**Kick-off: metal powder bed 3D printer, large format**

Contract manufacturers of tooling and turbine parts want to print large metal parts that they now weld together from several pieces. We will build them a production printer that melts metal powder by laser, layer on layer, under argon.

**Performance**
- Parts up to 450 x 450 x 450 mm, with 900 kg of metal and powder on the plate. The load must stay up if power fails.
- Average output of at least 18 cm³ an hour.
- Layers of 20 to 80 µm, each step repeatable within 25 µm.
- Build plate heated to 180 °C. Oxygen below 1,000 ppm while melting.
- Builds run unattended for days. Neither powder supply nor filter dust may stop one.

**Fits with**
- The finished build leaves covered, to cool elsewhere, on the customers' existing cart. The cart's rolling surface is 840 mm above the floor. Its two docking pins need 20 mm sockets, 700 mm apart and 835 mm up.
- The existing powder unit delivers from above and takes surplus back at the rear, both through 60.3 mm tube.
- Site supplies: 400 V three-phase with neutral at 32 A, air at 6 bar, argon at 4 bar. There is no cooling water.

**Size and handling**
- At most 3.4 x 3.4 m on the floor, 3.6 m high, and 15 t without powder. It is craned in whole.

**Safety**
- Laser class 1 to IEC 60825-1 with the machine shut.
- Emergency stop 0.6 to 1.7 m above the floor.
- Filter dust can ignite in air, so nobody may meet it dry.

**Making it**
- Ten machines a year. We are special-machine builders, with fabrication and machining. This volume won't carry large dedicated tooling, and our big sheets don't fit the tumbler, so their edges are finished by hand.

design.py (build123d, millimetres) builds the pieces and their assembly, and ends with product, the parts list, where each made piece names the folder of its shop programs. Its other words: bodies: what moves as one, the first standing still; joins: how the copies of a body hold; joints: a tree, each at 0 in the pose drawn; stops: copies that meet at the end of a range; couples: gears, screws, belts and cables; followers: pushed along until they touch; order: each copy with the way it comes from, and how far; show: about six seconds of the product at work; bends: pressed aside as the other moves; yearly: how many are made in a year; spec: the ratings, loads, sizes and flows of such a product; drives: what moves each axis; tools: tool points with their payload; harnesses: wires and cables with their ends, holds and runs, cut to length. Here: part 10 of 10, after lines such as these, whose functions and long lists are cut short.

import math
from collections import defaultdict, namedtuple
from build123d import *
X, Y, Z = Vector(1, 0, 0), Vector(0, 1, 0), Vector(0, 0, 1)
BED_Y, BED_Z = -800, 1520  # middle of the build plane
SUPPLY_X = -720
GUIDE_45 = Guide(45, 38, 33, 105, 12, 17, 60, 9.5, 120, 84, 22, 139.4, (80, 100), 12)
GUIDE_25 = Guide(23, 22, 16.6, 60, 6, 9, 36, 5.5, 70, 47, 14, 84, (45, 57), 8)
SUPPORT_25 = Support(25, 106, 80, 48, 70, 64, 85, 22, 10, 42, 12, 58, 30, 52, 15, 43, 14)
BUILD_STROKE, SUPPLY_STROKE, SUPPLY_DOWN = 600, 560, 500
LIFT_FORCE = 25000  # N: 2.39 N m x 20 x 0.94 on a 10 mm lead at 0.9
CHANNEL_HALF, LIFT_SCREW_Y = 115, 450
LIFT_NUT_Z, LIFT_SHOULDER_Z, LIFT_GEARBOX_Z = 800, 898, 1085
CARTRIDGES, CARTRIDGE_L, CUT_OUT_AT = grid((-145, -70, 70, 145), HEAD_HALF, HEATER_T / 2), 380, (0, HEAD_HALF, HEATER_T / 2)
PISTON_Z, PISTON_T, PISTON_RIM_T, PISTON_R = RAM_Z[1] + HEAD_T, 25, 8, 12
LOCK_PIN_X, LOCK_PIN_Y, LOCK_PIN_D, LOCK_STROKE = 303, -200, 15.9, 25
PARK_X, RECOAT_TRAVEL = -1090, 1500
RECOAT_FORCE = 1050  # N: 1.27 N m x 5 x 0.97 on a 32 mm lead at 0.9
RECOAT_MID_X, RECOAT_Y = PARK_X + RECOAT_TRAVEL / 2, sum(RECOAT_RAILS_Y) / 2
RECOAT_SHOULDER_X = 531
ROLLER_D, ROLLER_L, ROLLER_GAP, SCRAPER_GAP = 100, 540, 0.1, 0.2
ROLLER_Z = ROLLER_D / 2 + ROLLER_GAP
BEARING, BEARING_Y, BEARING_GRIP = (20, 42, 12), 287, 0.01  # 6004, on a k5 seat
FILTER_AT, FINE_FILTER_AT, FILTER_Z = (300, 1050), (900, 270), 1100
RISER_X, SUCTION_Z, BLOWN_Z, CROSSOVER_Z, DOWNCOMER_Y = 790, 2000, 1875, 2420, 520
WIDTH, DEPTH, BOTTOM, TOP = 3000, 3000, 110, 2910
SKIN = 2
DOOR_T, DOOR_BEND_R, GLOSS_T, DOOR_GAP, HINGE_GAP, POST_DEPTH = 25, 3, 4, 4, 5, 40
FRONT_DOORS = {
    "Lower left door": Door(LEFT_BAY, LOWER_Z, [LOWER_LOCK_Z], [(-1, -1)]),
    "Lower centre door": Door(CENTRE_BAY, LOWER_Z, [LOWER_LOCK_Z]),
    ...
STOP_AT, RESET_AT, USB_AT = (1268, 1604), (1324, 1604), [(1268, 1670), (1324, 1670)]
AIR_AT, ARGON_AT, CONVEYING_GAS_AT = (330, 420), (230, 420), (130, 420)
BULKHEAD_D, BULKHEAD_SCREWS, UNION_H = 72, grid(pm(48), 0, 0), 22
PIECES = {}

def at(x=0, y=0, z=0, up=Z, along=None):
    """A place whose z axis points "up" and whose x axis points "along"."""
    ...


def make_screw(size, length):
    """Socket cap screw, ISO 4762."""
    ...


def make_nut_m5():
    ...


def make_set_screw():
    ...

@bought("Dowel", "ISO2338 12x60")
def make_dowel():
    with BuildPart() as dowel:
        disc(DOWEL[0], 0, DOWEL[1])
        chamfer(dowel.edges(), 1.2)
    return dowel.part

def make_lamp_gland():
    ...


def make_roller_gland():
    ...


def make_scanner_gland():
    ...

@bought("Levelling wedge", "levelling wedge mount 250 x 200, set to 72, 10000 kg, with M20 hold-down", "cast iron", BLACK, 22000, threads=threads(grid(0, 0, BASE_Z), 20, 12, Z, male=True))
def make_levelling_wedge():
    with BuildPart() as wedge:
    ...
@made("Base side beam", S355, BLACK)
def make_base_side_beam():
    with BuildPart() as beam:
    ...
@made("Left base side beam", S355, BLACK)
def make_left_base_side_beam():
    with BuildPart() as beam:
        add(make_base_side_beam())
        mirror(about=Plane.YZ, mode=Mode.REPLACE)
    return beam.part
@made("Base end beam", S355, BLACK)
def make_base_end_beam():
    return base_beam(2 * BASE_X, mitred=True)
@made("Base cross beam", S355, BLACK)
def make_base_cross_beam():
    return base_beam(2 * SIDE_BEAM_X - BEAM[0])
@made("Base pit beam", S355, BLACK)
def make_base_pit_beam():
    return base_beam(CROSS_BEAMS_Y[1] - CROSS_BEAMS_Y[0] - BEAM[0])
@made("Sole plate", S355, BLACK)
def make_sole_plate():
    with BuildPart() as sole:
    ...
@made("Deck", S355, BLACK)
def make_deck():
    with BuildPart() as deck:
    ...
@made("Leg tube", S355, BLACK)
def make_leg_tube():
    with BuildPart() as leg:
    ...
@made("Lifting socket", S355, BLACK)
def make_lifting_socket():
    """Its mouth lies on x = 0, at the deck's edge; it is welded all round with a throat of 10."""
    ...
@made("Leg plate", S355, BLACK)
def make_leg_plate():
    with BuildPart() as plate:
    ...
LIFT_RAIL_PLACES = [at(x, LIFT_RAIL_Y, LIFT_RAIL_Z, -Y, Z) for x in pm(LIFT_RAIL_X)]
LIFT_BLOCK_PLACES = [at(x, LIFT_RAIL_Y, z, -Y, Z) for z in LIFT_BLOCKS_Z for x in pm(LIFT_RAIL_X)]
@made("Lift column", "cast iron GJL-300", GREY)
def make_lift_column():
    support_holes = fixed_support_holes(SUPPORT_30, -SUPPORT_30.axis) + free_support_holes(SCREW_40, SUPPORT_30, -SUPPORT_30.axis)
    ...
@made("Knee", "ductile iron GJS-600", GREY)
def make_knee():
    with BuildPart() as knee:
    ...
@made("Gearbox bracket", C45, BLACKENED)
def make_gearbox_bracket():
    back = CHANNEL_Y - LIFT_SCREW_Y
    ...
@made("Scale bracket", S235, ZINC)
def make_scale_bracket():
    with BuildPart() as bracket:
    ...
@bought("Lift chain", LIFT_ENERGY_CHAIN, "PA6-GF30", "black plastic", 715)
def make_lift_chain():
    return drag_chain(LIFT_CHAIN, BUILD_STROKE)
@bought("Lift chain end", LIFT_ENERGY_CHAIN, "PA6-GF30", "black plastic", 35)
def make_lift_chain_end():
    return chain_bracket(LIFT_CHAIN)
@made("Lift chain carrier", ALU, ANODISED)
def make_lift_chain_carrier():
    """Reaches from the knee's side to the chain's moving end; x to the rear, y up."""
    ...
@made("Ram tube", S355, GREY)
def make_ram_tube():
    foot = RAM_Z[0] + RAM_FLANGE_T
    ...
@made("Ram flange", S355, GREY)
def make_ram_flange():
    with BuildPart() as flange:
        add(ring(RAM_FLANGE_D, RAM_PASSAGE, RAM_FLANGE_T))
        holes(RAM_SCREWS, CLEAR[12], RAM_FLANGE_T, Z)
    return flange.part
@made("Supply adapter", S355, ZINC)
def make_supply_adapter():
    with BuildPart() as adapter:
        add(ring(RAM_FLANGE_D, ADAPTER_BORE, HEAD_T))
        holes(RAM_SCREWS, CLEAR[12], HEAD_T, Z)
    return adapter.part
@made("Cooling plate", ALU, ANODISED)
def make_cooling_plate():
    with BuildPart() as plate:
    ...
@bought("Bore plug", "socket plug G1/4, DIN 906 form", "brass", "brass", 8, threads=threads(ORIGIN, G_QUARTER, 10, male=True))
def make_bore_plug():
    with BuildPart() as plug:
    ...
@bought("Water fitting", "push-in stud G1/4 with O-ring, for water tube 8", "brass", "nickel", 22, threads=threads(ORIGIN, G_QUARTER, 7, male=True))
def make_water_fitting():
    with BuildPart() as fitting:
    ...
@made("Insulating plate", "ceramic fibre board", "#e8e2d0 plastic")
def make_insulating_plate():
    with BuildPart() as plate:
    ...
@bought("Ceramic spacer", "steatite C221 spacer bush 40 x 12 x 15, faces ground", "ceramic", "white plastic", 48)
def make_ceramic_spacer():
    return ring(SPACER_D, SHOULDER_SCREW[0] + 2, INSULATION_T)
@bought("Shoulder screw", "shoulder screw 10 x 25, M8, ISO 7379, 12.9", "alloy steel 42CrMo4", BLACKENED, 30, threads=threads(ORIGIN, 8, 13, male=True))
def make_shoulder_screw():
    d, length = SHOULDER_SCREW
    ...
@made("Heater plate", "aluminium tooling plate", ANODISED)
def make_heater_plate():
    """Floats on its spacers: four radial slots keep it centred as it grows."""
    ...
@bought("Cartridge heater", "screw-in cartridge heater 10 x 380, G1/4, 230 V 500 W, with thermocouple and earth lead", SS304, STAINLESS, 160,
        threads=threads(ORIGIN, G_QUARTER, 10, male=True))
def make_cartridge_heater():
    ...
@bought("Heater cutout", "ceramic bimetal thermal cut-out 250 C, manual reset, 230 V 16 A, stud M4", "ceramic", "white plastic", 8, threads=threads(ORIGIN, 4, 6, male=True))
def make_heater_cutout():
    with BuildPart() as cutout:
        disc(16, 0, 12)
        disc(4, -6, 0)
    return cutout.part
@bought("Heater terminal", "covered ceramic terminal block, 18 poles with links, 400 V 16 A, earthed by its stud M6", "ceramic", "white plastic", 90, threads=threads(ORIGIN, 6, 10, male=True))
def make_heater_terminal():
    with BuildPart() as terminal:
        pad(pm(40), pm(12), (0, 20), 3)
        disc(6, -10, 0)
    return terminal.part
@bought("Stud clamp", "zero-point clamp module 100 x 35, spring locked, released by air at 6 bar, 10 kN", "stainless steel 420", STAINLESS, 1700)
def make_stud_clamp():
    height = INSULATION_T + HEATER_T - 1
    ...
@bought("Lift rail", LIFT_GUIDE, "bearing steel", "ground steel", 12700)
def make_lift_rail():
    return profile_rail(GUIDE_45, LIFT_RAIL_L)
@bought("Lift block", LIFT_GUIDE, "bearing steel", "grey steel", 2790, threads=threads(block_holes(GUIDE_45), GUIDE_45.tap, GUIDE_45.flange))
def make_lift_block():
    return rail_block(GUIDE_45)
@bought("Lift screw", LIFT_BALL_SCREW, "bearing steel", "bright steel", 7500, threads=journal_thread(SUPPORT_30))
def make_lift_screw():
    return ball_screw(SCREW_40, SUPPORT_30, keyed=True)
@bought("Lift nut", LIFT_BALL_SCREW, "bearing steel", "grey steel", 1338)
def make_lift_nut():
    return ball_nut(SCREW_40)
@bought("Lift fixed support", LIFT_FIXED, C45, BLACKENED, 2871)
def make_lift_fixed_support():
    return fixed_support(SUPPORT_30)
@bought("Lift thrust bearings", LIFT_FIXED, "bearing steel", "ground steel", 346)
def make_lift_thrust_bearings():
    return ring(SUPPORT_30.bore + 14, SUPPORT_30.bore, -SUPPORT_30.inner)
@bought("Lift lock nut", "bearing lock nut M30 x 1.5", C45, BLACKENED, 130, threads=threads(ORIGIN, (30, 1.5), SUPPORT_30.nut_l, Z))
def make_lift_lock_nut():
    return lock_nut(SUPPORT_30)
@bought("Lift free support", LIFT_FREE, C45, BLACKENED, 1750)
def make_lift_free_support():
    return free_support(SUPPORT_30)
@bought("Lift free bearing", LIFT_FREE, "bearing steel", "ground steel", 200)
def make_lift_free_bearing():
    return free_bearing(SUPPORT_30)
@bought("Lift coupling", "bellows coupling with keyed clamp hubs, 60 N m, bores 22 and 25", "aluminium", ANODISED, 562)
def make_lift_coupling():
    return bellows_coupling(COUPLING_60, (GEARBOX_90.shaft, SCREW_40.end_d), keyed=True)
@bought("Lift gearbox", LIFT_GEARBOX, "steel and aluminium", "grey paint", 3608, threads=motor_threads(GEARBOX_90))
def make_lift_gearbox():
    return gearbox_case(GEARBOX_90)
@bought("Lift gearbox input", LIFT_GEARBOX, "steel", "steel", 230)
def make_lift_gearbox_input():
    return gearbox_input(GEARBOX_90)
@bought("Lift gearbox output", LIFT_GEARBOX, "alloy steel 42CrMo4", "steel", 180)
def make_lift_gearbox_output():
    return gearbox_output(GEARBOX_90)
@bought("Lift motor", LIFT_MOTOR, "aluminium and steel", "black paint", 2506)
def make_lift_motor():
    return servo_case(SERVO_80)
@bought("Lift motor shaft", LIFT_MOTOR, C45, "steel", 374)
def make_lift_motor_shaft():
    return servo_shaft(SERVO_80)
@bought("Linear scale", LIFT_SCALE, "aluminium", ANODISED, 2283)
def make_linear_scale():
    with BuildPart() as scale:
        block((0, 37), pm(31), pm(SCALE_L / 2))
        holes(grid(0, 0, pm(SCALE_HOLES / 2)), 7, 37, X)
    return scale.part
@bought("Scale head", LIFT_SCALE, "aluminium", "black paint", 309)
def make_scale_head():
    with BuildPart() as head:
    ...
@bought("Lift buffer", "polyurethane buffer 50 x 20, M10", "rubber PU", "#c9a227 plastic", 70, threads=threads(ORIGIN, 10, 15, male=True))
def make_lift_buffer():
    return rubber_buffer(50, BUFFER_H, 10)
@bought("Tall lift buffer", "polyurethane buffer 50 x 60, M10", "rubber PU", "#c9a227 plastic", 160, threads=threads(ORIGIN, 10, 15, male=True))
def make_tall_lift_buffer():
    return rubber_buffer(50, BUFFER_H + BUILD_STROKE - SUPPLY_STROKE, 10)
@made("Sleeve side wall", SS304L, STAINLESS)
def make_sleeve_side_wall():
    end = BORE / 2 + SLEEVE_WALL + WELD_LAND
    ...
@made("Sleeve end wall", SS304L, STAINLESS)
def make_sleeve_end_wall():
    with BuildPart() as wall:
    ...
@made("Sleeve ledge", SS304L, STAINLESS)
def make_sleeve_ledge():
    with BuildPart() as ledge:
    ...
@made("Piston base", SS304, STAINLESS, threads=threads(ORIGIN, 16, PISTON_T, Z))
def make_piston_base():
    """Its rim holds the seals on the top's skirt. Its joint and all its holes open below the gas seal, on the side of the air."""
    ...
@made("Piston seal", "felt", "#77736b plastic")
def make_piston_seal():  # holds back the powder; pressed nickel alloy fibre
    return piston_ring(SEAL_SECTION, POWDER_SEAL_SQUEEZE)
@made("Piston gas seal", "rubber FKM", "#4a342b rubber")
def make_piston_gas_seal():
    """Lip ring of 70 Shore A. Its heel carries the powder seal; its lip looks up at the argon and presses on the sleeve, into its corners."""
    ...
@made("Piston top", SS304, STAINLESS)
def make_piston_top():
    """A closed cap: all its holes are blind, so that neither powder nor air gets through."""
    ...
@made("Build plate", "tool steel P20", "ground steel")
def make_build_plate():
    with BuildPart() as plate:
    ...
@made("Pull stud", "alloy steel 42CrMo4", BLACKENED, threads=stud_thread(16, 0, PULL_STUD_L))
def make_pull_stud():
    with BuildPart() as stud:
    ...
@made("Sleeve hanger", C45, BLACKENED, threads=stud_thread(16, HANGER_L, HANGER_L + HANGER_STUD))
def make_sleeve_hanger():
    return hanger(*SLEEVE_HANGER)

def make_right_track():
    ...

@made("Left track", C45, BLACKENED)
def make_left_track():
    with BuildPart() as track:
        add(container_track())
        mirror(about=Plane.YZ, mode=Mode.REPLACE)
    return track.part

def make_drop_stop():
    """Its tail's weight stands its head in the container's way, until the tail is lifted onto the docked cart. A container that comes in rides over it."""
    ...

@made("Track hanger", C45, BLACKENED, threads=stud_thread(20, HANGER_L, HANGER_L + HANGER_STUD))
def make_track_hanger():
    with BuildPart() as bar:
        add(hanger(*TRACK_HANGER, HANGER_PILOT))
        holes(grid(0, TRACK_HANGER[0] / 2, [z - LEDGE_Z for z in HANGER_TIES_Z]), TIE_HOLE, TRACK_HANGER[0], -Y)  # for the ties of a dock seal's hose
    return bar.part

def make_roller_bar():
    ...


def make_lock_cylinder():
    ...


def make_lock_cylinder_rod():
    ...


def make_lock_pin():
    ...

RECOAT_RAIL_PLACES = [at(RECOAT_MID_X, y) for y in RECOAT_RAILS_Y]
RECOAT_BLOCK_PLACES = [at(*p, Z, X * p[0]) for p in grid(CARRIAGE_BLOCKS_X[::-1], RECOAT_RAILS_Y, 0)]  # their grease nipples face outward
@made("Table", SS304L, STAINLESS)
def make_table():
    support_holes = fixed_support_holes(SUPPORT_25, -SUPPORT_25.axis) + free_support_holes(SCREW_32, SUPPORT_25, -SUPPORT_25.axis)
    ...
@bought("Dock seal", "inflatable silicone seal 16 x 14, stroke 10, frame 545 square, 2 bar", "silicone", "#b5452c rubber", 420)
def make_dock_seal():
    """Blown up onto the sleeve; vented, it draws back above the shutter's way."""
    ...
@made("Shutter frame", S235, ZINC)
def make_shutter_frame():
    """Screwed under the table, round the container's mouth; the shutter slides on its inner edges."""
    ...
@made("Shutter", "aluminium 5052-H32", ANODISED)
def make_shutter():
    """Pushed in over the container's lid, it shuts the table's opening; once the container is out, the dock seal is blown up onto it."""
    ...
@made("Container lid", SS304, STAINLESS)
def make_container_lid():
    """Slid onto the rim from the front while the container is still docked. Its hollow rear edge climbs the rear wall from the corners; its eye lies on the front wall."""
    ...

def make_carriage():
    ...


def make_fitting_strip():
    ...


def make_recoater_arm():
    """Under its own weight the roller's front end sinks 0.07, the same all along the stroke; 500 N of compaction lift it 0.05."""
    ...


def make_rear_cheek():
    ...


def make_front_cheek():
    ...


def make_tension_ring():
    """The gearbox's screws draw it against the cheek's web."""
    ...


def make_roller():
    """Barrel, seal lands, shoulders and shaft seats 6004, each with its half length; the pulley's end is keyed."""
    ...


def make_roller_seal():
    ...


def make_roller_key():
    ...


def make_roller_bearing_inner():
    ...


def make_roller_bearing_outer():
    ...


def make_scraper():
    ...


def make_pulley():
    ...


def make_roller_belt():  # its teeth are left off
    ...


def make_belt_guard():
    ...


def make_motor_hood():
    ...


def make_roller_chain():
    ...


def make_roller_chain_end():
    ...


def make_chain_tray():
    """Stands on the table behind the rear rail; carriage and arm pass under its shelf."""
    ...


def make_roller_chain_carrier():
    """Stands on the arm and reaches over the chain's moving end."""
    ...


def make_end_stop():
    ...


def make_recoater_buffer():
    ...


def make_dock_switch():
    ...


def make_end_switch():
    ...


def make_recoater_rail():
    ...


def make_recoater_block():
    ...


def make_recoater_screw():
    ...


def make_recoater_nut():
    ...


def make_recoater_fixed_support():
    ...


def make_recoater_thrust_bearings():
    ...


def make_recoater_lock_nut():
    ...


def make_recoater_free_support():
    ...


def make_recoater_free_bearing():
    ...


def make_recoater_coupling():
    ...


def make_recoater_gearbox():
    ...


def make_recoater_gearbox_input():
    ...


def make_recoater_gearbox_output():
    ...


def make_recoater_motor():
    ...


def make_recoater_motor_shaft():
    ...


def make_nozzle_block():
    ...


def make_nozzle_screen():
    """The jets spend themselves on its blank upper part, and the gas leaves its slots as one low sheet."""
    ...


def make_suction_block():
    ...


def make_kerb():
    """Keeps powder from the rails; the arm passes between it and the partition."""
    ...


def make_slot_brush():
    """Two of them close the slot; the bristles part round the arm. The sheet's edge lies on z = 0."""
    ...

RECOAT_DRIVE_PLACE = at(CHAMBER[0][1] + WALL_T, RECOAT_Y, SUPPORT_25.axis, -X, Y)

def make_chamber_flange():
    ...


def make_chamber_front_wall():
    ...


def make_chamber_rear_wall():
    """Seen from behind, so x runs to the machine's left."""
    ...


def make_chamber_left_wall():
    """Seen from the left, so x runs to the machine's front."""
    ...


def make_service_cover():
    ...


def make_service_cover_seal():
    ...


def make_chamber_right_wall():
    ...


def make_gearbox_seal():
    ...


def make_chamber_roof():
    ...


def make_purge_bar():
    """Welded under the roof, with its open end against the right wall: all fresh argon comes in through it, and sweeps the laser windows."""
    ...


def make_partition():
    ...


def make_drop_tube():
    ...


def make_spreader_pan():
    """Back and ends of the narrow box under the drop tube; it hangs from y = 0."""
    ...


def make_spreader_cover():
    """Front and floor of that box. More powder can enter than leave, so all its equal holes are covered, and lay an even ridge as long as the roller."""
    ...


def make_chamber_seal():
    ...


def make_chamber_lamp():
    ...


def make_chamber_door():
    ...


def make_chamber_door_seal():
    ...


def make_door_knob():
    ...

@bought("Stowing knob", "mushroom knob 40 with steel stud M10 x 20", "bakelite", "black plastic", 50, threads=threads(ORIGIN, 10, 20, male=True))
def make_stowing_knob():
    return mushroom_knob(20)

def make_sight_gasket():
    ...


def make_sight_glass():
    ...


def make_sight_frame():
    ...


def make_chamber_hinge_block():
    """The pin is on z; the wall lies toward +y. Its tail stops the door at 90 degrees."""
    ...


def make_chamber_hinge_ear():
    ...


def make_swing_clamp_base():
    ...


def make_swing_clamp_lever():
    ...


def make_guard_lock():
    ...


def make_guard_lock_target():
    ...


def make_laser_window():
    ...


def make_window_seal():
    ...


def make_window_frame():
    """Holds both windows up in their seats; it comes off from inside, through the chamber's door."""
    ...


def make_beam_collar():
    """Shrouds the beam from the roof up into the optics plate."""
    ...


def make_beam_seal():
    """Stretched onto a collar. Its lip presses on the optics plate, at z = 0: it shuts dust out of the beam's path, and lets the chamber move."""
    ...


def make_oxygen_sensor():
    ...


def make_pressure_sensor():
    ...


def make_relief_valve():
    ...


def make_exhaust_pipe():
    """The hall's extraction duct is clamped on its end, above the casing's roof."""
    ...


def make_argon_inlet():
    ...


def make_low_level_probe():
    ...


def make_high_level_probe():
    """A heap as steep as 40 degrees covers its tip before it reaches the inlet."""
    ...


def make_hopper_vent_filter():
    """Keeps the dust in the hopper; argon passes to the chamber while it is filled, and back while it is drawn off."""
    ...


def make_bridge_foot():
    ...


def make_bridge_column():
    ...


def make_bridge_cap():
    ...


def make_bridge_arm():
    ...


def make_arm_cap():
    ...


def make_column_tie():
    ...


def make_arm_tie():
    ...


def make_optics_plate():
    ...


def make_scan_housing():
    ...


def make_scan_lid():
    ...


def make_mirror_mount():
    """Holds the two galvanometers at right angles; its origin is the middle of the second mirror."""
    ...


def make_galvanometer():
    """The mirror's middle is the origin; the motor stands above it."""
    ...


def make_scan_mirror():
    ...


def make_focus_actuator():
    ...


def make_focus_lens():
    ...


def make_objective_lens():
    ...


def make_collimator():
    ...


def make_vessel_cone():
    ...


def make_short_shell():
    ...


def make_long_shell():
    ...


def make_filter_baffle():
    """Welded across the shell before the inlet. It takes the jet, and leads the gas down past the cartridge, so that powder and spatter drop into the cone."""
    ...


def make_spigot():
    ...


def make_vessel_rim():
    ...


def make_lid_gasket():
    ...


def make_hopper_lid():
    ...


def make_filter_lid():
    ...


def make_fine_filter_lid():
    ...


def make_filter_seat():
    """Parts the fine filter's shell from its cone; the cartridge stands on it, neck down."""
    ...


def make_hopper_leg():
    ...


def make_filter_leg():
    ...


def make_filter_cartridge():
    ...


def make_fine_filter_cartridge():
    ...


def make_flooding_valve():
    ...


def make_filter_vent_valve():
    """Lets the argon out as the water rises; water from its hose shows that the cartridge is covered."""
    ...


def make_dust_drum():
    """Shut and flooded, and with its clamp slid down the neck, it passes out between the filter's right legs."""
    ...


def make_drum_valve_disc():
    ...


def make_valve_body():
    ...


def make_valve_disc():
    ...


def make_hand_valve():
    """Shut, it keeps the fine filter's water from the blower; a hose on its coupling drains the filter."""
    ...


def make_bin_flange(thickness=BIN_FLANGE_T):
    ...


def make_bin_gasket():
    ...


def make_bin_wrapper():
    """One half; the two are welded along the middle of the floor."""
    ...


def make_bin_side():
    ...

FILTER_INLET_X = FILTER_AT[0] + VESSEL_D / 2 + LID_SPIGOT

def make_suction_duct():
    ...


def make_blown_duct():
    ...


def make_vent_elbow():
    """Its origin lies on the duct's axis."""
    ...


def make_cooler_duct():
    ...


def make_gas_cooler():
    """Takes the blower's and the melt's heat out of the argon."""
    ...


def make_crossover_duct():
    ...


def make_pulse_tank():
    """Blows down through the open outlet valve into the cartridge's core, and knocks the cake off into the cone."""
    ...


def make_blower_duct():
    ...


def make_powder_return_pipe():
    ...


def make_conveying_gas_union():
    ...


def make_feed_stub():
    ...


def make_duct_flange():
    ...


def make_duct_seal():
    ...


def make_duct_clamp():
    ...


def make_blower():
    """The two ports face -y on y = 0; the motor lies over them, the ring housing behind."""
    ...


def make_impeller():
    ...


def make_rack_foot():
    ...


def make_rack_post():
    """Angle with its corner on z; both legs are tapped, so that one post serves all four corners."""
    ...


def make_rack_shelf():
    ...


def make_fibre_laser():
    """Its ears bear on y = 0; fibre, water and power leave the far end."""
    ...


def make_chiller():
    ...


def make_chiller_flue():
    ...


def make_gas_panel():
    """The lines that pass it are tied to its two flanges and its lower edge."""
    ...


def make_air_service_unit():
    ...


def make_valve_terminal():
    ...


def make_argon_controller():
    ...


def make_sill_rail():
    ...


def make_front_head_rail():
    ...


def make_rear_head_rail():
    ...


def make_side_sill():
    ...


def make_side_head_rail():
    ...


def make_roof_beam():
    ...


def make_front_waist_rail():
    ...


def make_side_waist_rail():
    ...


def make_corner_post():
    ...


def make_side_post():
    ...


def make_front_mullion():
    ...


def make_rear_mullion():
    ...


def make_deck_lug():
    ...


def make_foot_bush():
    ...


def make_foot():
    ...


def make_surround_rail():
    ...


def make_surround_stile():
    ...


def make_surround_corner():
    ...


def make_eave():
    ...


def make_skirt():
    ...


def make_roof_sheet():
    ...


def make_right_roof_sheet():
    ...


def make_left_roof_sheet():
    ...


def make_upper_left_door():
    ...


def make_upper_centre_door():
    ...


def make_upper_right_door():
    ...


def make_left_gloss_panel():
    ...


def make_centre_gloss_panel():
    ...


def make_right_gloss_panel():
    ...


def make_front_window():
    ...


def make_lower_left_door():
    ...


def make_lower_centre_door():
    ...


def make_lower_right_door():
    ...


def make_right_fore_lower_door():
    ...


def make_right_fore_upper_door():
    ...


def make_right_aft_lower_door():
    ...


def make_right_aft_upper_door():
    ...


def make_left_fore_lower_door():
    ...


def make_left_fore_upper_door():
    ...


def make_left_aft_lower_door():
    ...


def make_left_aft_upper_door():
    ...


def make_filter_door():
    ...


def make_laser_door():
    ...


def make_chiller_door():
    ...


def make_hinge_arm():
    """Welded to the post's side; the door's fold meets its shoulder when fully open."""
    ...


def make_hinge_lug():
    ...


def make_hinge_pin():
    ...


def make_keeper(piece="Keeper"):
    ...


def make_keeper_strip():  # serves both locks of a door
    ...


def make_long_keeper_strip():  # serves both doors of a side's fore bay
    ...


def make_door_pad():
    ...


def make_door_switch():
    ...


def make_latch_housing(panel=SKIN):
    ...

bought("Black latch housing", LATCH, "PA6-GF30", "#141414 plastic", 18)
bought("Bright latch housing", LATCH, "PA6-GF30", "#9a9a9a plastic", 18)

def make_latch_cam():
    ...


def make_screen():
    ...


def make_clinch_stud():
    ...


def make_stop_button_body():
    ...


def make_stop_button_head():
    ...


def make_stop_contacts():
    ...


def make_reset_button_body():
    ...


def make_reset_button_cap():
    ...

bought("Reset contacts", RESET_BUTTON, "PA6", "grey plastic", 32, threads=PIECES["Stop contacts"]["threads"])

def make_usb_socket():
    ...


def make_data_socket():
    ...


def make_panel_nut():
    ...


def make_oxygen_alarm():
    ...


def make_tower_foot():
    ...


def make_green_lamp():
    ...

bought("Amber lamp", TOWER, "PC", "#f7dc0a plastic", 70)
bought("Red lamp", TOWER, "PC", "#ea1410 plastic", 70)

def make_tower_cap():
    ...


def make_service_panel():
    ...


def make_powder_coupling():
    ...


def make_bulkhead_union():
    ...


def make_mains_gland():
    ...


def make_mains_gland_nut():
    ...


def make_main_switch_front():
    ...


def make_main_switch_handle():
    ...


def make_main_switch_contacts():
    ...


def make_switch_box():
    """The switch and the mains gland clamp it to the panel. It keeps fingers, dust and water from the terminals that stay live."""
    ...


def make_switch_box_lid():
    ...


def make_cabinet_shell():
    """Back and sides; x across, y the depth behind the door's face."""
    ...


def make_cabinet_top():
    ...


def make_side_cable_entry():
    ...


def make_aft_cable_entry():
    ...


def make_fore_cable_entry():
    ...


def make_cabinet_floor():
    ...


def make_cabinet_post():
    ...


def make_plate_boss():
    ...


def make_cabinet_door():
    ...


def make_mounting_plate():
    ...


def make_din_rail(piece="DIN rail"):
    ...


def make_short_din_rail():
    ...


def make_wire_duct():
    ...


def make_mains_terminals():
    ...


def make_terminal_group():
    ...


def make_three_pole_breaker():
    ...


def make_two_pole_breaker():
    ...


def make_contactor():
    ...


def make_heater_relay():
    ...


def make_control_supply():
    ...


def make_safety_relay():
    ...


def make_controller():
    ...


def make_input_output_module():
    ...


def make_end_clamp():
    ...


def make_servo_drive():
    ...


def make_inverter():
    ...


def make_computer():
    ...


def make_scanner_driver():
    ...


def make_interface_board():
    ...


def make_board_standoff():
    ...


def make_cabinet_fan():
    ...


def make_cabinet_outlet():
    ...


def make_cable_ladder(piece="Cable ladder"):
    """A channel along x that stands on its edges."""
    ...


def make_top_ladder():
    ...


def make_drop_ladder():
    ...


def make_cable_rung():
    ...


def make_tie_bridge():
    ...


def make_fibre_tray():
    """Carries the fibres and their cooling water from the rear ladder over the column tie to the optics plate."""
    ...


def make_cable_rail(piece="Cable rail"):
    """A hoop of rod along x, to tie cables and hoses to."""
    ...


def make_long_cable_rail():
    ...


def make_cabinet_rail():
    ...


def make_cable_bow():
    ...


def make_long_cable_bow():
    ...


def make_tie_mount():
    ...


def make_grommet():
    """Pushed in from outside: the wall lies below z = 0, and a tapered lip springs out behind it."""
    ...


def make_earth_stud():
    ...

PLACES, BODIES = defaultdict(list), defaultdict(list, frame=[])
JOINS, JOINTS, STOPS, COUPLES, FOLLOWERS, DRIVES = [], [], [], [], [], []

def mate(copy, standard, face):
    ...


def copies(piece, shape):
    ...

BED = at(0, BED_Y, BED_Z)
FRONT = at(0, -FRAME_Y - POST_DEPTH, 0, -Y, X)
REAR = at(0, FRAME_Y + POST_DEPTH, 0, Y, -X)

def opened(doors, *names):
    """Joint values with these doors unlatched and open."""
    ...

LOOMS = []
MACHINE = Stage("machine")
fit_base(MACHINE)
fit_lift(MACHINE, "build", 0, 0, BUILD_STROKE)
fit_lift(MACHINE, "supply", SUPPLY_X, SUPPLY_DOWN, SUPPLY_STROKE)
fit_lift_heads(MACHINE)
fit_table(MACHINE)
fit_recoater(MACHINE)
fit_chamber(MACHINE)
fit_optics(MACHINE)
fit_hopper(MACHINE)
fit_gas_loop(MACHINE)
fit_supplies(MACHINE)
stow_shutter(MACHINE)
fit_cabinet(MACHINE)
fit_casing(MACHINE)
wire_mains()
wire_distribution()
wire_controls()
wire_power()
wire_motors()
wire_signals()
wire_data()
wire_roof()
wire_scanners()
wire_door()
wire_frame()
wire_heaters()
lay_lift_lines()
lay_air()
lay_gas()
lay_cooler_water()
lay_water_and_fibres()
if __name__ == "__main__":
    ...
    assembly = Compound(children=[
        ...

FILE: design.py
        *copies("Drop stop", make_drop_stop()),  # Drop stop
        *copies("Roller bar", make_roller_bar()),  # Roller bar
        *copies("Lock cylinder", make_lock_cylinder()),  # Lock cylinder
        *copies("Lock cylinder rod", make_lock_cylinder_rod()),  # Lock cylinder rod
        *copies("Lock pin", make_lock_pin()),  # Lock pin
        *copies("Right track", make_right_track()),  # Right track
        *copies("Bin flange", make_bin_flange()),  # Bin flange
        *copies("Bin wrapper", make_bin_wrapper()),  # Bin wrapper
        *copies("Bin side", make_bin_side()),  # Bin side
        *copies("Spigot", make_spigot()),  # Spigot
        *copies("Valve body", make_valve_body()),  # Valve body
        *copies("Valve disc", make_valve_disc()),  # Valve disc
        *copies("Bin gasket", make_bin_gasket()),  # Bin gasket
        *copies("Powder return pipe", make_powder_return_pipe()),  # Powder return pipe
        *copies("Conveying gas union", make_conveying_gas_union()),  # Conveying gas union
        *copies("Recoater rail", make_recoater_rail()),  # Recoater rail
        *copies("Kerb", make_kerb()),  # Kerb
        *copies("Slot brush", make_slot_brush()),  # Slot brush
        *copies("Suction block", make_suction_block()),  # Suction block
        *copies("Nozzle block", make_nozzle_block()),  # Nozzle block
        *copies("Nozzle screen", make_nozzle_screen()),  # Nozzle screen
        *copies("Recoater block", make_recoater_block()),  # Recoater block
        *copies("Carriage", make_carriage()),  # Carriage
        *copies("Fitting strip", make_fitting_strip()),  # Fitting strip
        *copies("Recoater screw", make_recoater_screw()),  # Recoater screw
        *copies("Recoater nut", make_recoater_nut()),  # Recoater nut
        *copies("Recoater fixed support", make_recoater_fixed_support()),  # Recoater fixed support
        *copies("Recoater thrust bearings", make_recoater_thrust_bearings()),  # Recoater thrust bearings
        *copies("Recoater lock nut", make_recoater_lock_nut()),  # Recoater lock nut
        *copies("Recoater free support", make_recoater_free_support()),  # Recoater free support
        *copies("Recoater free bearing", make_recoater_free_bearing()),  # Recoater free bearing
        *copies("End stop", make_end_stop()),  # End stop
        *copies("Recoater buffer", make_recoater_buffer()),  # Recoater buffer
        *copies("End switch", make_end_switch()),  # End switch
        *copies("Dock switch", make_dock_switch()),  # Dock switch
        *copies("Recoater arm", make_recoater_arm()),  # Recoater arm
        *copies("Rear cheek", make_rear_cheek()),  # Rear cheek
        *copies("Roller", make_roller()),  # Roller
        *copies("Roller seal", make_roller_seal()),  # Roller seal
        *copies("Roller bearing inner", make_roller_bearing_inner()),  # Roller bearing inner
        *copies("Roller bearing outer", make_roller_bearing_outer()),  # Roller bearing outer
        *copies("Front cheek", make_front_cheek()),  # Front cheek
        *copies("Tension ring", make_tension_ring()),  # Tension ring
        *copies("Recoater gearbox", make_recoater_gearbox()),  # Recoater gearbox
        *copies("Recoater gearbox input", make_recoater_gearbox_input()),  # Recoater gearbox input
        *copies("Recoater gearbox output", make_recoater_gearbox_output()),  # Recoater gearbox output
        *copies("Recoater motor", make_recoater_motor()),  # Recoater motor
        *copies("Recoater motor shaft", make_recoater_motor_shaft()),  # Recoater motor shaft
        *copies("Roller key", make_roller_key()),  # Roller key
        *copies("Pulley", make_pulley()),  # Pulley
        *copies("Set screw", make_set_screw()),  # Set screw
        *copies("Roller belt", make_roller_belt()),  # Roller belt
        *copies("Belt guard", make_belt_guard()),  # Belt guard
        *copies("Motor hood", make_motor_hood()),  # Motor hood
        *copies("Scraper", make_scraper()),  # Scraper
        *copies("Roller chain carrier", make_roller_chain_carrier()),  # Roller chain carrier
        *copies("Chamber flange", make_chamber_flange()),  # Chamber flange
        *copies("Chamber front wall", make_chamber_front_wall()),  # Chamber front wall
        *copies("Chamber rear wall", make_chamber_rear_wall()),  # Chamber rear wall
        *copies("Chamber left wall", make_chamber_left_wall()),  # Chamber left wall
        *copies("Chamber right wall", make_chamber_right_wall()),  # Chamber right wall
        *copies("Partition", make_partition()),  # Partition
        *copies("Chain tray", make_chain_tray()),  # Chain tray
        *copies("Roller chain", make_roller_chain()),  # Roller chain
        *copies("Roller chain end", make_roller_chain_end()),  # Roller chain end
        *copies("Roller gland", make_roller_gland()),  # Roller gland
        *copies("Lamp gland", make_lamp_gland()),  # Lamp gland
        *copies("Gearbox seal", make_gearbox_seal()),  # Gearbox seal
        *copies("Chamber roof", make_chamber_roof()),  # Chamber roof
        *copies("Drop tube", make_drop_tube()),  # Drop tube
        *copies("Spreader pan", make_spreader_pan()),  # Spreader pan
        *copies("Spreader cover", make_spreader_cover()),  # Spreader cover
        *copies("Chamber hinge block", make_chamber_hinge_block()),  # Chamber hinge block
        *copies("Chamber lamp", make_chamber_lamp()),  # Chamber lamp
        *copies("Chamber seal", make_chamber_seal()),  # Chamber seal
        *copies("Recoater coupling", make_recoater_coupling()),  # Recoater coupling
        *copies("Window seal", make_window_seal()),  # Window seal
        *copies("Laser window", make_laser_window()),  # Laser window

        *copies("Window frame", make_window_frame()),  # Window frame
        *copies("Beam collar", make_beam_collar()),  # Beam collar
        *copies("Beam seal", make_beam_seal()),  # Beam seal
        *copies("Purge bar", make_purge_bar()),  # Purge bar
        *copies("Service cover", make_service_cover()),  # Service cover
        *copies("Service cover seal", make_service_cover_seal()),  # Service cover seal
        *copies("Door knob", make_door_knob()),  # Door knob
        *copies("Exhaust pipe", make_exhaust_pipe()),  # Exhaust pipe
        *copies("Oxygen sensor", make_oxygen_sensor()),  # Oxygen sensor
        *copies("Pressure sensor", make_pressure_sensor()),  # Pressure sensor
        *copies("Relief valve", make_relief_valve()),  # Relief valve
        *copies("Argon inlet", make_argon_inlet()),  # Argon inlet
        *copies("Chamber door", make_chamber_door()),  # Chamber door
        *copies("Chamber hinge ear", make_chamber_hinge_ear()),  # Chamber hinge ear
        *copies("Chamber door seal", make_chamber_door_seal()),  # Chamber door seal
        *copies("Sight gasket", make_sight_gasket()),  # Sight gasket
        *copies("Sight glass", make_sight_glass()),  # Sight glass
        *copies("Sight frame", make_sight_frame()),  # Sight frame
        *copies("Guard lock target", make_guard_lock_target()),  # Guard lock target
        *copies("Guard lock", make_guard_lock()),  # Guard lock
        *copies("Hinge pin", make_hinge_pin()),  # Hinge pin
        *copies("Swing clamp base", make_swing_clamp_base()),  # Swing clamp base
        *copies("Swing clamp lever", make_swing_clamp_lever()),  # Swing clamp lever
        *copies("Optics plate", make_optics_plate()),  # Optics plate
        *copies("Bridge arm", make_bridge_arm()),  # Bridge arm
        *copies("Arm tie", make_arm_tie()),  # Arm tie
        *copies("Bridge column", make_bridge_column()),  # Bridge column
        *copies("Bridge foot", make_bridge_foot()),  # Bridge foot
        *copies("Bridge cap", make_bridge_cap()),  # Bridge cap
        *copies("Arm cap", make_arm_cap()),  # Arm cap
        *copies("Column tie", make_column_tie()),  # Column tie
        *copies("Scan housing", make_scan_housing()),  # Scan housing
        *copies("Mirror mount", make_mirror_mount()),  # Mirror mount
        *copies("Galvanometer", make_galvanometer()),  # Galvanometer
        *copies("Scan mirror", make_scan_mirror()),  # Scan mirror
        *copies("Objective lens", make_objective_lens()),  # Objective lens
        *copies("Focus actuator", make_focus_actuator()),  # Focus actuator
        *copies("Focus lens", make_focus_lens()),  # Focus lens
        *copies("Collimator", make_collimator()),  # Collimator
        *copies("Scanner gland", make_scanner_gland()),  # Scanner gland
        *copies("Scan lid", make_scan_lid()),  # Scan lid
        *copies("Short shell", make_short_shell()),  # Short shell
        *copies("Vessel cone", make_vessel_cone()),  # Vessel cone
        *copies("Vessel rim", make_vessel_rim()),  # Vessel rim
        *copies("Hopper leg", make_hopper_leg()),  # Hopper leg
        *copies("Lid gasket", make_lid_gasket()),  # Lid gasket
        *copies("Hopper lid", make_hopper_lid()),  # Hopper lid
        *copies("Fine filter lid", make_fine_filter_lid()),  # Fine filter lid
        *copies("Filter seat", make_filter_seat()),  # Filter seat
        *copies("Flooding valve", make_flooding_valve()),  # Flooding valve
        *copies("Filter vent valve", make_filter_vent_valve()),  # Filter vent valve
        *copies("Low level probe", make_low_level_probe()),  # Low level probe
        *copies("High level probe", make_high_level_probe()),  # High level probe
        *copies("Hopper vent filter", make_hopper_vent_filter()),  # Hopper vent filter
        *copies("Feed stub", make_feed_stub()),  # Feed stub
        *copies("Dust drum", make_dust_drum()),  # Dust drum
        *copies("Drum valve disc", make_drum_valve_disc()),  # Drum valve disc
        *copies("Long shell", make_long_shell()),  # Long shell
        *copies("Filter baffle", make_filter_baffle()),  # Filter baffle
        *copies("Filter leg", make_filter_leg()),  # Filter leg
        *copies("Filter lid", make_filter_lid()),  # Filter lid
        *copies("Filter cartridge", make_filter_cartridge()),  # Filter cartridge
        *copies("Blown duct", make_blown_duct()),  # Blown duct
        *copies("Vent elbow", make_vent_elbow()),  # Vent elbow
        *copies("Cooler duct", make_cooler_duct()),  # Cooler duct
        *copies("Gas cooler", make_gas_cooler()),  # Gas cooler
        *copies("Duct flange", make_duct_flange()),  # Duct flange
        *copies("Duct seal", make_duct_seal()),  # Duct seal
        *copies("Suction duct", make_suction_duct()),  # Suction duct
        *copies("Fine filter cartridge", make_fine_filter_cartridge()),  # Fine filter cartridge
        *copies("Duct clamp", make_duct_clamp()),  # Duct clamp
        *copies("Hand valve", make_hand_valve()),  # Hand valve
        *copies("Blower duct", make_blower_duct()),  # Blower duct
        *copies("Crossover duct", make_crossover_duct()),  # Crossover duct
        *copies("Pulse tank", make_pulse_tank()),  # Pulse tank
        *copies("Blower", make_blower()),  # Blower
        *copies("Impeller", make_impeller()),  # Impeller
        *copies("Rack foot", make_rack_foot()),  # Rack foot
        *copies("Rack post", make_rack_post()),  # Rack post
        *copies("Rack shelf", make_rack_shelf()),  # Rack shelf
        *copies("Fibre laser", make_fibre_laser()),  # Fibre laser
        *copies("Chiller", make_chiller()),  # Chiller
        *copies("Chiller flue", make_chiller_flue()),  # Chiller flue
        *copies("Gas panel", make_gas_panel()),  # Gas panel
        *copies("Air service unit", make_air_service_unit()),  # Air service unit
        *copies("Valve terminal", make_valve_terminal()),  # Valve terminal
        *copies("Argon controller", make_argon_controller()),  # Argon controller
        *copies("Cabinet floor", make_cabinet_floor()),  # Cabinet floor
        *copies("Cabinet shell", make_cabinet_shell()),  # Cabinet shell
        *copies("Cabinet post", make_cabinet_post()),  # Cabinet post
        *copies("Plate boss", make_plate_boss()),  # Plate boss
        *copies("Cabinet top", make_cabinet_top()),  # Cabinet top
        *copies("Hinge arm", make_hinge_arm()),  # Hinge arm
        *copies("Keeper strip", make_keeper_strip()),  # Keeper strip
        *copies("Long keeper strip", make_long_keeper_strip()),  # Long keeper strip
        *copies("Mounting plate", make_mounting_plate()),  # Mounting plate
        *copies("DIN rail", make_din_rail()),  # DIN rail
        *copies("Short DIN rail", make_short_din_rail()),  # Short DIN rail
        *copies("End clamp", make_end_clamp()),  # End clamp
        *copies("Mains terminals", make_mains_terminals()),  # Mains terminals
        *copies("Terminal group", make_terminal_group()),  # Terminal group
        *copies("Three pole breaker", make_three_pole_breaker()),  # Three pole breaker
        *copies("Two pole breaker", make_two_pole_breaker()),  # Two pole breaker
        *copies("Contactor", make_contactor()),  # Contactor
        *copies("Heater relay", make_heater_relay()),  # Heater relay
        *copies("Control supply", make_control_supply()),  # Control supply
        *copies("Safety relay", make_safety_relay()),  # Safety relay
        *copies("Controller", make_controller()),  # Controller
        *copies("Input output module", make_input_output_module()),  # Input output module
        *copies("Wire duct", make_wire_duct()),  # Wire duct
        *copies("Servo drive", make_servo_drive()),  # Servo drive
        *copies("Inverter", make_inverter()),  # Inverter
        *copies("Computer", make_computer()),  # Computer
        *copies("Scanner driver", make_scanner_driver()),  # Scanner driver
        *copies("Board standoff", make_board_standoff()),  # Board standoff
        *copies("Interface board", make_interface_board()),  # Interface board
        *copies("Door pad", make_door_pad()),  # Door pad
        *copies("Door switch", make_door_switch()),  # Door switch
        *copies("Cabinet door", make_cabinet_door()),  # Cabinet door
        *copies("Hinge lug", make_hinge_lug()),  # Hinge lug
        *copies("Bright latch housing", make_latch_housing()),  # Bright latch housing
        *copies("Cabinet fan", make_cabinet_fan()),  # Cabinet fan
        *copies("Cabinet outlet", make_cabinet_outlet()),  # Cabinet outlet
        *copies("Latch cam", make_latch_cam()),  # Latch cam
        *copies("Side cable entry", make_side_cable_entry()),  # Side cable entry
        *copies("Aft cable entry", make_aft_cable_entry()),  # Aft cable entry
        *copies("Fore cable entry", make_fore_cable_entry()),  # Fore cable entry
        *copies("Cable ladder", make_cable_ladder()),  # Cable ladder
        *copies("Cable rung", make_cable_rung()),  # Cable rung
        *copies("Tie bridge", make_tie_bridge()),  # Tie bridge
        *copies("Cable rail", make_cable_rail()),  # Cable rail
        *copies("Long cable rail", make_long_cable_rail()),  # Long cable rail
        *copies("Cabinet rail", make_cabinet_rail()),  # Cabinet rail
        *copies("Cable bow", make_cable_bow()),  # Cable bow
        *copies("Long cable bow", make_long_cable_bow()),  # Long cable bow
        *copies("Top ladder", make_top_ladder()),  # Top ladder
        *copies("Drop ladder", make_drop_ladder()),  # Drop ladder
        *copies("Fibre tray", make_fibre_tray()),  # Fibre tray
        *copies("Tie mount", make_tie_mount()),  # Tie mount
        *copies("Grommet", make_grommet()),  # Grommet
        *copies("Earth stud", make_earth_stud()),  # Earth stud
        *copies("Sill rail", make_sill_rail()),  # Sill rail
        *copies("Side sill", make_side_sill()),  # Side sill
        *copies("Deck lug", make_deck_lug()),  # Deck lug
        *copies("Foot bush", make_foot_bush()),  # Foot bush
        *copies("Corner post", make_corner_post()),  # Corner post
        *copies("Front mullion", make_front_mullion()),  # Front mullion
        *copies("Front head rail", make_front_head_rail()),  # Front head rail
        *copies("Rear head rail", make_rear_head_rail()),  # Rear head rail
        *copies("Rear mullion", make_rear_mullion()),  # Rear mullion
        *copies("Side head rail", make_side_head_rail()),  # Side head rail
        *copies("Roof beam", make_roof_beam()),  # Roof beam
        *copies("Side post", make_side_post()),  # Side post
        *copies("Front waist rail", make_front_waist_rail()),  # Front waist rail
        *copies("Side waist rail", make_side_waist_rail()),  # Side waist rail
        *copies("Keeper", make_keeper()),  # Keeper
        *copies("Skirt", make_skirt()),  # Skirt
        *copies("Foot", make_foot()),  # Foot
        *copies("Surround rail", make_surround_rail()),  # Surround rail
        *copies("Surround corner", make_surround_corner()),  # Surround corner
        *copies("Surround stile", make_surround_stile()),  # Surround stile
        *copies("Lower left door", make_lower_left_door()),  # Lower left door
        *copies("Latch housing", make_latch_housing()),  # Latch housing
        *copies("Lower centre door", make_lower_centre_door()),  # Lower centre door
        *copies("Lower right door", make_lower_right_door()),  # Lower right door
        *copies("Oxygen alarm", make_oxygen_alarm()),  # Oxygen alarm
        *copies("Upper left door", make_upper_left_door()),  # Upper left door
        *copies("Left gloss panel", make_left_gloss_panel()),  # Left gloss panel
        *copies("Black latch housing", make_latch_housing(SKIN + GLOSS_T)),  # Black latch housing
        *copies("Upper centre door", make_upper_centre_door()),  # Upper centre door
        *copies("Centre gloss panel", make_centre_gloss_panel()),  # Centre gloss panel
        *copies("Front window", make_front_window()),  # Front window
        *copies("Upper right door", make_upper_right_door()),  # Upper right door
        *copies("Right gloss panel", make_right_gloss_panel()),  # Right gloss panel
        *copies("Clinch stud", make_clinch_stud()),  # Clinch stud
        *copies("Screen", make_screen()),  # Screen
        *copies("Nut M5", make_nut_m5()),  # Nut M5
        *copies("Stop button body", make_stop_button_body()),  # Stop button body
        *copies("Stop button head", make_stop_button_head()),  # Stop button head
        *copies("Stop contacts", make_stop_contacts()),  # Stop contacts
        *copies("Reset button body", make_reset_button_body()),  # Reset button body
        *copies("Reset button cap", make_reset_button_cap()),  # Reset button cap
        *copies("Reset contacts", make_stop_contacts()),  # Reset contacts
        *copies("USB socket", make_usb_socket()),  # USB socket
        *copies("Panel nut", make_panel_nut()),  # Panel nut
        *copies("Filter door", make_filter_door()),  # Filter door
        *copies("Laser door", make_laser_door()),  # Laser door
        *copies("Chiller door", make_chiller_door()),  # Chiller door
        *copies("Right fore lower door", make_right_fore_lower_door()),  # Right fore lower door
        *copies("Right fore upper door", make_right_fore_upper_door()),  # Right fore upper door
        *copies("Right aft lower door", make_right_aft_lower_door()),  # Right aft lower door
        *copies("Right aft upper door", make_right_aft_upper_door()),  # Right aft upper door
        *copies("Left fore lower door", make_left_fore_lower_door()),  # Left fore lower door
        *copies("Left fore upper door", make_left_fore_upper_door()),  # Left fore upper door
        *copies("Left aft lower door", make_left_aft_lower_door()),  # Left aft lower door
        *copies("Left aft upper door", make_left_aft_upper_door()),  # Left aft upper door
        *copies("Service panel", make_service_panel()),  # Service panel
        *copies("Bulkhead union", make_bulkhead_union()),  # Bulkhead union
        *copies("Data socket", make_data_socket()),  # Data socket
        *copies("Mains gland", make_mains_gland()),  # Mains gland
        *copies("Mains gland nut", make_mains_gland_nut()),  # Mains gland nut
        *copies("Main switch front", make_main_switch_front()),  # Main switch front
        *copies("Main switch handle", make_main_switch_handle()),  # Main switch handle
        *copies("Main switch contacts", make_main_switch_contacts()),  # Main switch contacts
        *copies("Switch box", make_switch_box()),  # Switch box
        *copies("Switch box lid", make_switch_box_lid()),  # Switch box lid
        *copies("Powder coupling", make_powder_coupling()),  # Powder coupling
        *copies("Left roof sheet", make_left_roof_sheet()),  # Left roof sheet
        *copies("Right roof sheet", make_right_roof_sheet()),  # Right roof sheet
        *copies("Roof sheet", make_roof_sheet()),  # Roof sheet
        *copies("Eave", make_eave()),  # Eave
        *copies("Tower foot", make_tower_foot()),  # Tower foot
        *copies("Green lamp", make_green_lamp()),  # Green lamp
        *copies("Amber lamp", make_green_lamp()),  # Amber lamp
        *copies("Red lamp", make_green_lamp()),  # Red lamp
        *copies("Tower cap", make_tower_cap()),  # Tower cap
        *copies("Screw M4x8", make_screw(4, 8)),  # Screw M4x8
        *copies("Screw M4x16", make_screw(4, 16)),  # Screw M4x16
        *copies("Screw M4x45", make_screw(4, 45)),  # Screw M4x45
        *copies("Screw M5x8", make_screw(5, 8)),  # Screw M5x8
        *copies("Screw M5x12", make_screw(5, 12)),  # Screw M5x12
        *copies("Screw M5x14", make_screw(5, 14)),  # Screw M5x14
        *copies("Screw M5x16", make_screw(5, 16)),  # Screw M5x16
        *copies("Screw M5x20", make_screw(5, 20)),  # Screw M5x20
        *copies("Screw M5x35", make_screw(5, 35)),  # Screw M5x35
        *copies("Screw M6x10", make_screw(6, 10)),  # Screw M6x10
        *copies("Screw M6x12", make_screw(6, 12)),  # Screw M6x12
        *copies("Screw M6x16", make_screw(6, 16)),  # Screw M6x16
        *copies("Screw M6x20", make_screw(6, 20)),  # Screw M6x20
        *copies("Screw M6x25", make_screw(6, 25)),  # Screw M6x25
        *copies("Screw M6x30", make_screw(6, 30)),  # Screw M6x30
        *copies("Screw M6x40", make_screw(6, 40)),  # Screw M6x40
        *copies("Screw M6x50", make_screw(6, 50)),  # Screw M6x50
        *copies("Screw M6x80", make_screw(6, 80)),  # Screw M6x80
        *copies("Screw M8x20", make_screw(8, 20)),  # Screw M8x20
        *copies("Screw M8x25", make_screw(8, 25)),  # Screw M8x25
        *copies("Screw M8x30", make_screw(8, 30)),  # Screw M8x30
        *copies("Screw M8x45", make_screw(8, 45)),  # Screw M8x45
        *copies("Screw M8x60", make_screw(8, 60)),  # Screw M8x60
        *copies("Screw M10x20", make_screw(10, 20)),  # Screw M10x20
        *copies("Screw M10x25", make_screw(10, 25)),  # Screw M10x25
        *copies("Screw M10x90", make_screw(10, 90)),  # Screw M10x90
        *copies("Screw M12x35", make_screw(12, 35)),  # Screw M12x35
        *copies("Screw M12x40", make_screw(12, 40)),  # Screw M12x40
        *copies("Screw M12x45", make_screw(12, 45)),  # Screw M12x45
        *copies("Screw M12x60", make_screw(12, 60)),  # Screw M12x60
        *copies("Screw M12x100", make_screw(12, 100)),  # Screw M12x100
        *copies("Screw M16x55", make_screw(16, 55)),  # Screw M16x55
        *copies("Screw M16x70", make_screw(16, 70)),  # Screw M16x70
        *copies("Screw M20x60", make_screw(20, 60)),  # Screw M20x60
        *copies("Screw M20x70", make_screw(20, 70)),  # Screw M20x70
        *copies("Screw M20x130", make_screw(20, 130)),  # Screw M20x130
    ])

SCAN = ["left head x mirror", "left head y mirror", "right head x mirror", "right head y mirror"]
FOCI = ["left head focus", "right head focus"]
LIFT = at(0, BED_Y)
SHOW_DOORS = opened(FRONT_DOORS, "Lower left door", "Lower centre door", "Upper centre door")

# Supplies: 400 V three-phase with neutral, 32 A, by the mains gland and main switch to the distribution blocks X0. Q2 feeds the blower's inverter T5
# (5.5 A), Q3 the chiller (5.5 A), F1 the plate heater (230 V, 8.7 A, by the solid state relay K3), and F2 the fan and two 24 V 20 A supplies (G1: controls;
# G2: the scanner drivers A1 and A2). Q1 feeds the contactors K1 and K2, in series; behind them F3 and F4 feed the lasers (230 V, 8 A), and F5 and F6 the
# servo drives T1 to T4 (230 V: build lift, supply lift, recoater, roller). The stop button goes to the safety relay S1, which drops K1 and K2; guard lock
# and door switches go to S2, which takes the torque off T1 to T5 and opens both lasers' interlocks on the interface board. Scale, valves and sensors go
# to the PLC and its modules; end switches, probes, lamp, purge valve and tower to the board. Earth goes from the main switch to studs on the casing's frame
# and the service panel, and from X0 to studs on the base, the mounting plate and the cabinet; straps lead on to the cabinet's door and the dust drum.
product = {
    "name": "Metal powder bed printer",
    "yearly": 10,

    "pieces": {name: PIECES[name] for name in PLACES},
    "bodies": dict(BODIES),
    "joins": JOINS,
    "joints": JOINTS,
    "stops": STOPS,
    "couples": COUPLES,
    "followers": FOLLOWERS,
    "bends": [["Slot brush-1", "Recoater arm-1"], ["Slot brush-2", "Recoater arm-1"]],
    "drives": DRIVES,
    "harnesses": [loom.harness() for loom in LOOMS],
    "tools": [
        {"on": "Heater plate-1", "at": [0, BED_Y, PISTON_Z], "payload_kg": 1200},  # a solid steel build, with piston and plate
        {"on": "Piston top-1", "at": [SUPPLY_X, BED_Y, PISTON_Z + 2 * PISTON_T - SUPPLY_DOWN], "payload_kg": 700},  # a sleeve full of powder
    ],
    "order": MACHINE.steps,
    "show": [
        {"move": {name: value for name, value in SHOW_DOORS.items() if "latch" in name}, "seconds": 0.3},
        {"move": SHOW_DOORS, "seconds": 1},
        {"move": {"supply lift": SUPPLY_DOWN - 20, "build lift": -5}, "seconds": 1},
        {"move": {"recoater": RECOAT_TRAVEL, "roller": 1440}, "seconds": 1.2},
        {"move": {"recoater": 0, "roller": 2880}, "seconds": 1},
        {"move": dict(zip(SCAN + FOCI, (6, 10, -6, -10, 6, -6))) | {"blower": 720}, "seconds": 0.4},
        {"move": dict(zip(SCAN + FOCI, (-6, -10, 6, 10, -6, 6))) | {"blower": 1440}, "seconds": 0.4},
        {"move": {"build lift": -BUILD_STROKE}, "seconds": 1.2},
        {"move": {"left lock": LOCK_STROKE, "right lock": LOCK_STROKE, "drop stop": 90}, "seconds": 0.3},
        {"move": {"container": 480}, "seconds": 1},
    ],
    "spec": {
        "size": [WIDTH, DEPTH, None],
        "grams": 13_608_000,
        "volts": 400,
        "watts": 15000,
        "hot": {f"Cartridge heater-{k + 1}": 250 for k in range(len(CARTRIDGES))},  # at their sheaths, for a plate at 200
        "mates": [
            mate("Lift column-1", "rail bed 45", LIFT * LIFT_RAIL_PLACES[0]),
            mate("Knee-1", "flange block 45 table", LIFT * LIFT_BLOCK_PLACES[0] * at(z=GUIDE_45.top, up=-Z)),
            mate("Knee-1", "nut housing 40", LIFT * at(0, LIFT_SCREW_Y, LIFT_NUT_Z, -Z)),
            mate("Gearbox bracket-1", "planetary square 90 mount", LIFT * at(0, LIFT_SCREW_Y, LIFT_GEARBOX_Z)),
            mate("Table-1", "rail bed 25", BED * RECOAT_RAIL_PLACES[0]),
            mate("Table-1", "BK 25 base", BED * at(RECOAT_SHOULDER_X + 2 + SUPPORT_25.fixed_l / 2, RECOAT_Y)),
            mate("Carriage-1", "flange block 25 table", BED * at(PARK_X) * RECOAT_BLOCK_PLACES[0] * at(z=GUIDE_25.top, up=-Z)),
            mate("Chamber right wall-1", "planetary square 60 mount", BED * RECOAT_DRIVE_PLACE * at(up=-Z)),
            mate("Rear cheek-1", "housing seat 6004", BED * at(PARK_X, BEARING_Y + BEARING[2], ROLLER_Z, -Y)),
            mate("Roller-1", "shaft seat 6004", BED * at(PARK_X, BEARING_Y, ROLLER_Z, Y)),
            mate("Right gloss panel-1", "22 hole", FRONT * at(*STOP_AT)),
            mate("Bulkhead union-1", "G1/2 port", REAR * at(*AIR_AT, SKIN - POST_DEPTH + UNION_H)),
        ],
        "work": [
            {"drive": "build lift", "by": "motor", "out": "build lift", "travel": BUILD_STROKE, "newtons": 18500, "rated": LIFT_FORCE},
            {"drive": "supply lift", "by": "motor", "out": "supply lift", "travel": SUPPLY_STROKE, "newtons": 12000, "rated": LIFT_FORCE},
            {"drive": "recoater", "by": "motor", "out": "recoater", "travel": RECOAT_TRAVEL, "newtons": 100, "rated": RECOAT_FORCE},
        ],
        "loads": [{"on": "Roller-1", "newtons": 500, "way": [0, 0, 1], "at": [PARK_X, BED_Y, BED_Z + ROLLER_GAP]}],  # compaction
        "flows": [
            {"of": "argon", "bar": 0.05, "in": [RISER_X, BED_Y, SUCTION_Z], "out": [FILTER_INLET_X - 20, FILTER_AT[1], SUCTION_Z], "bore": 20,
             "open": {"filter inlet valve": 0}, "shut": {"filter inlet valve": 90}},
        ],
    },
}
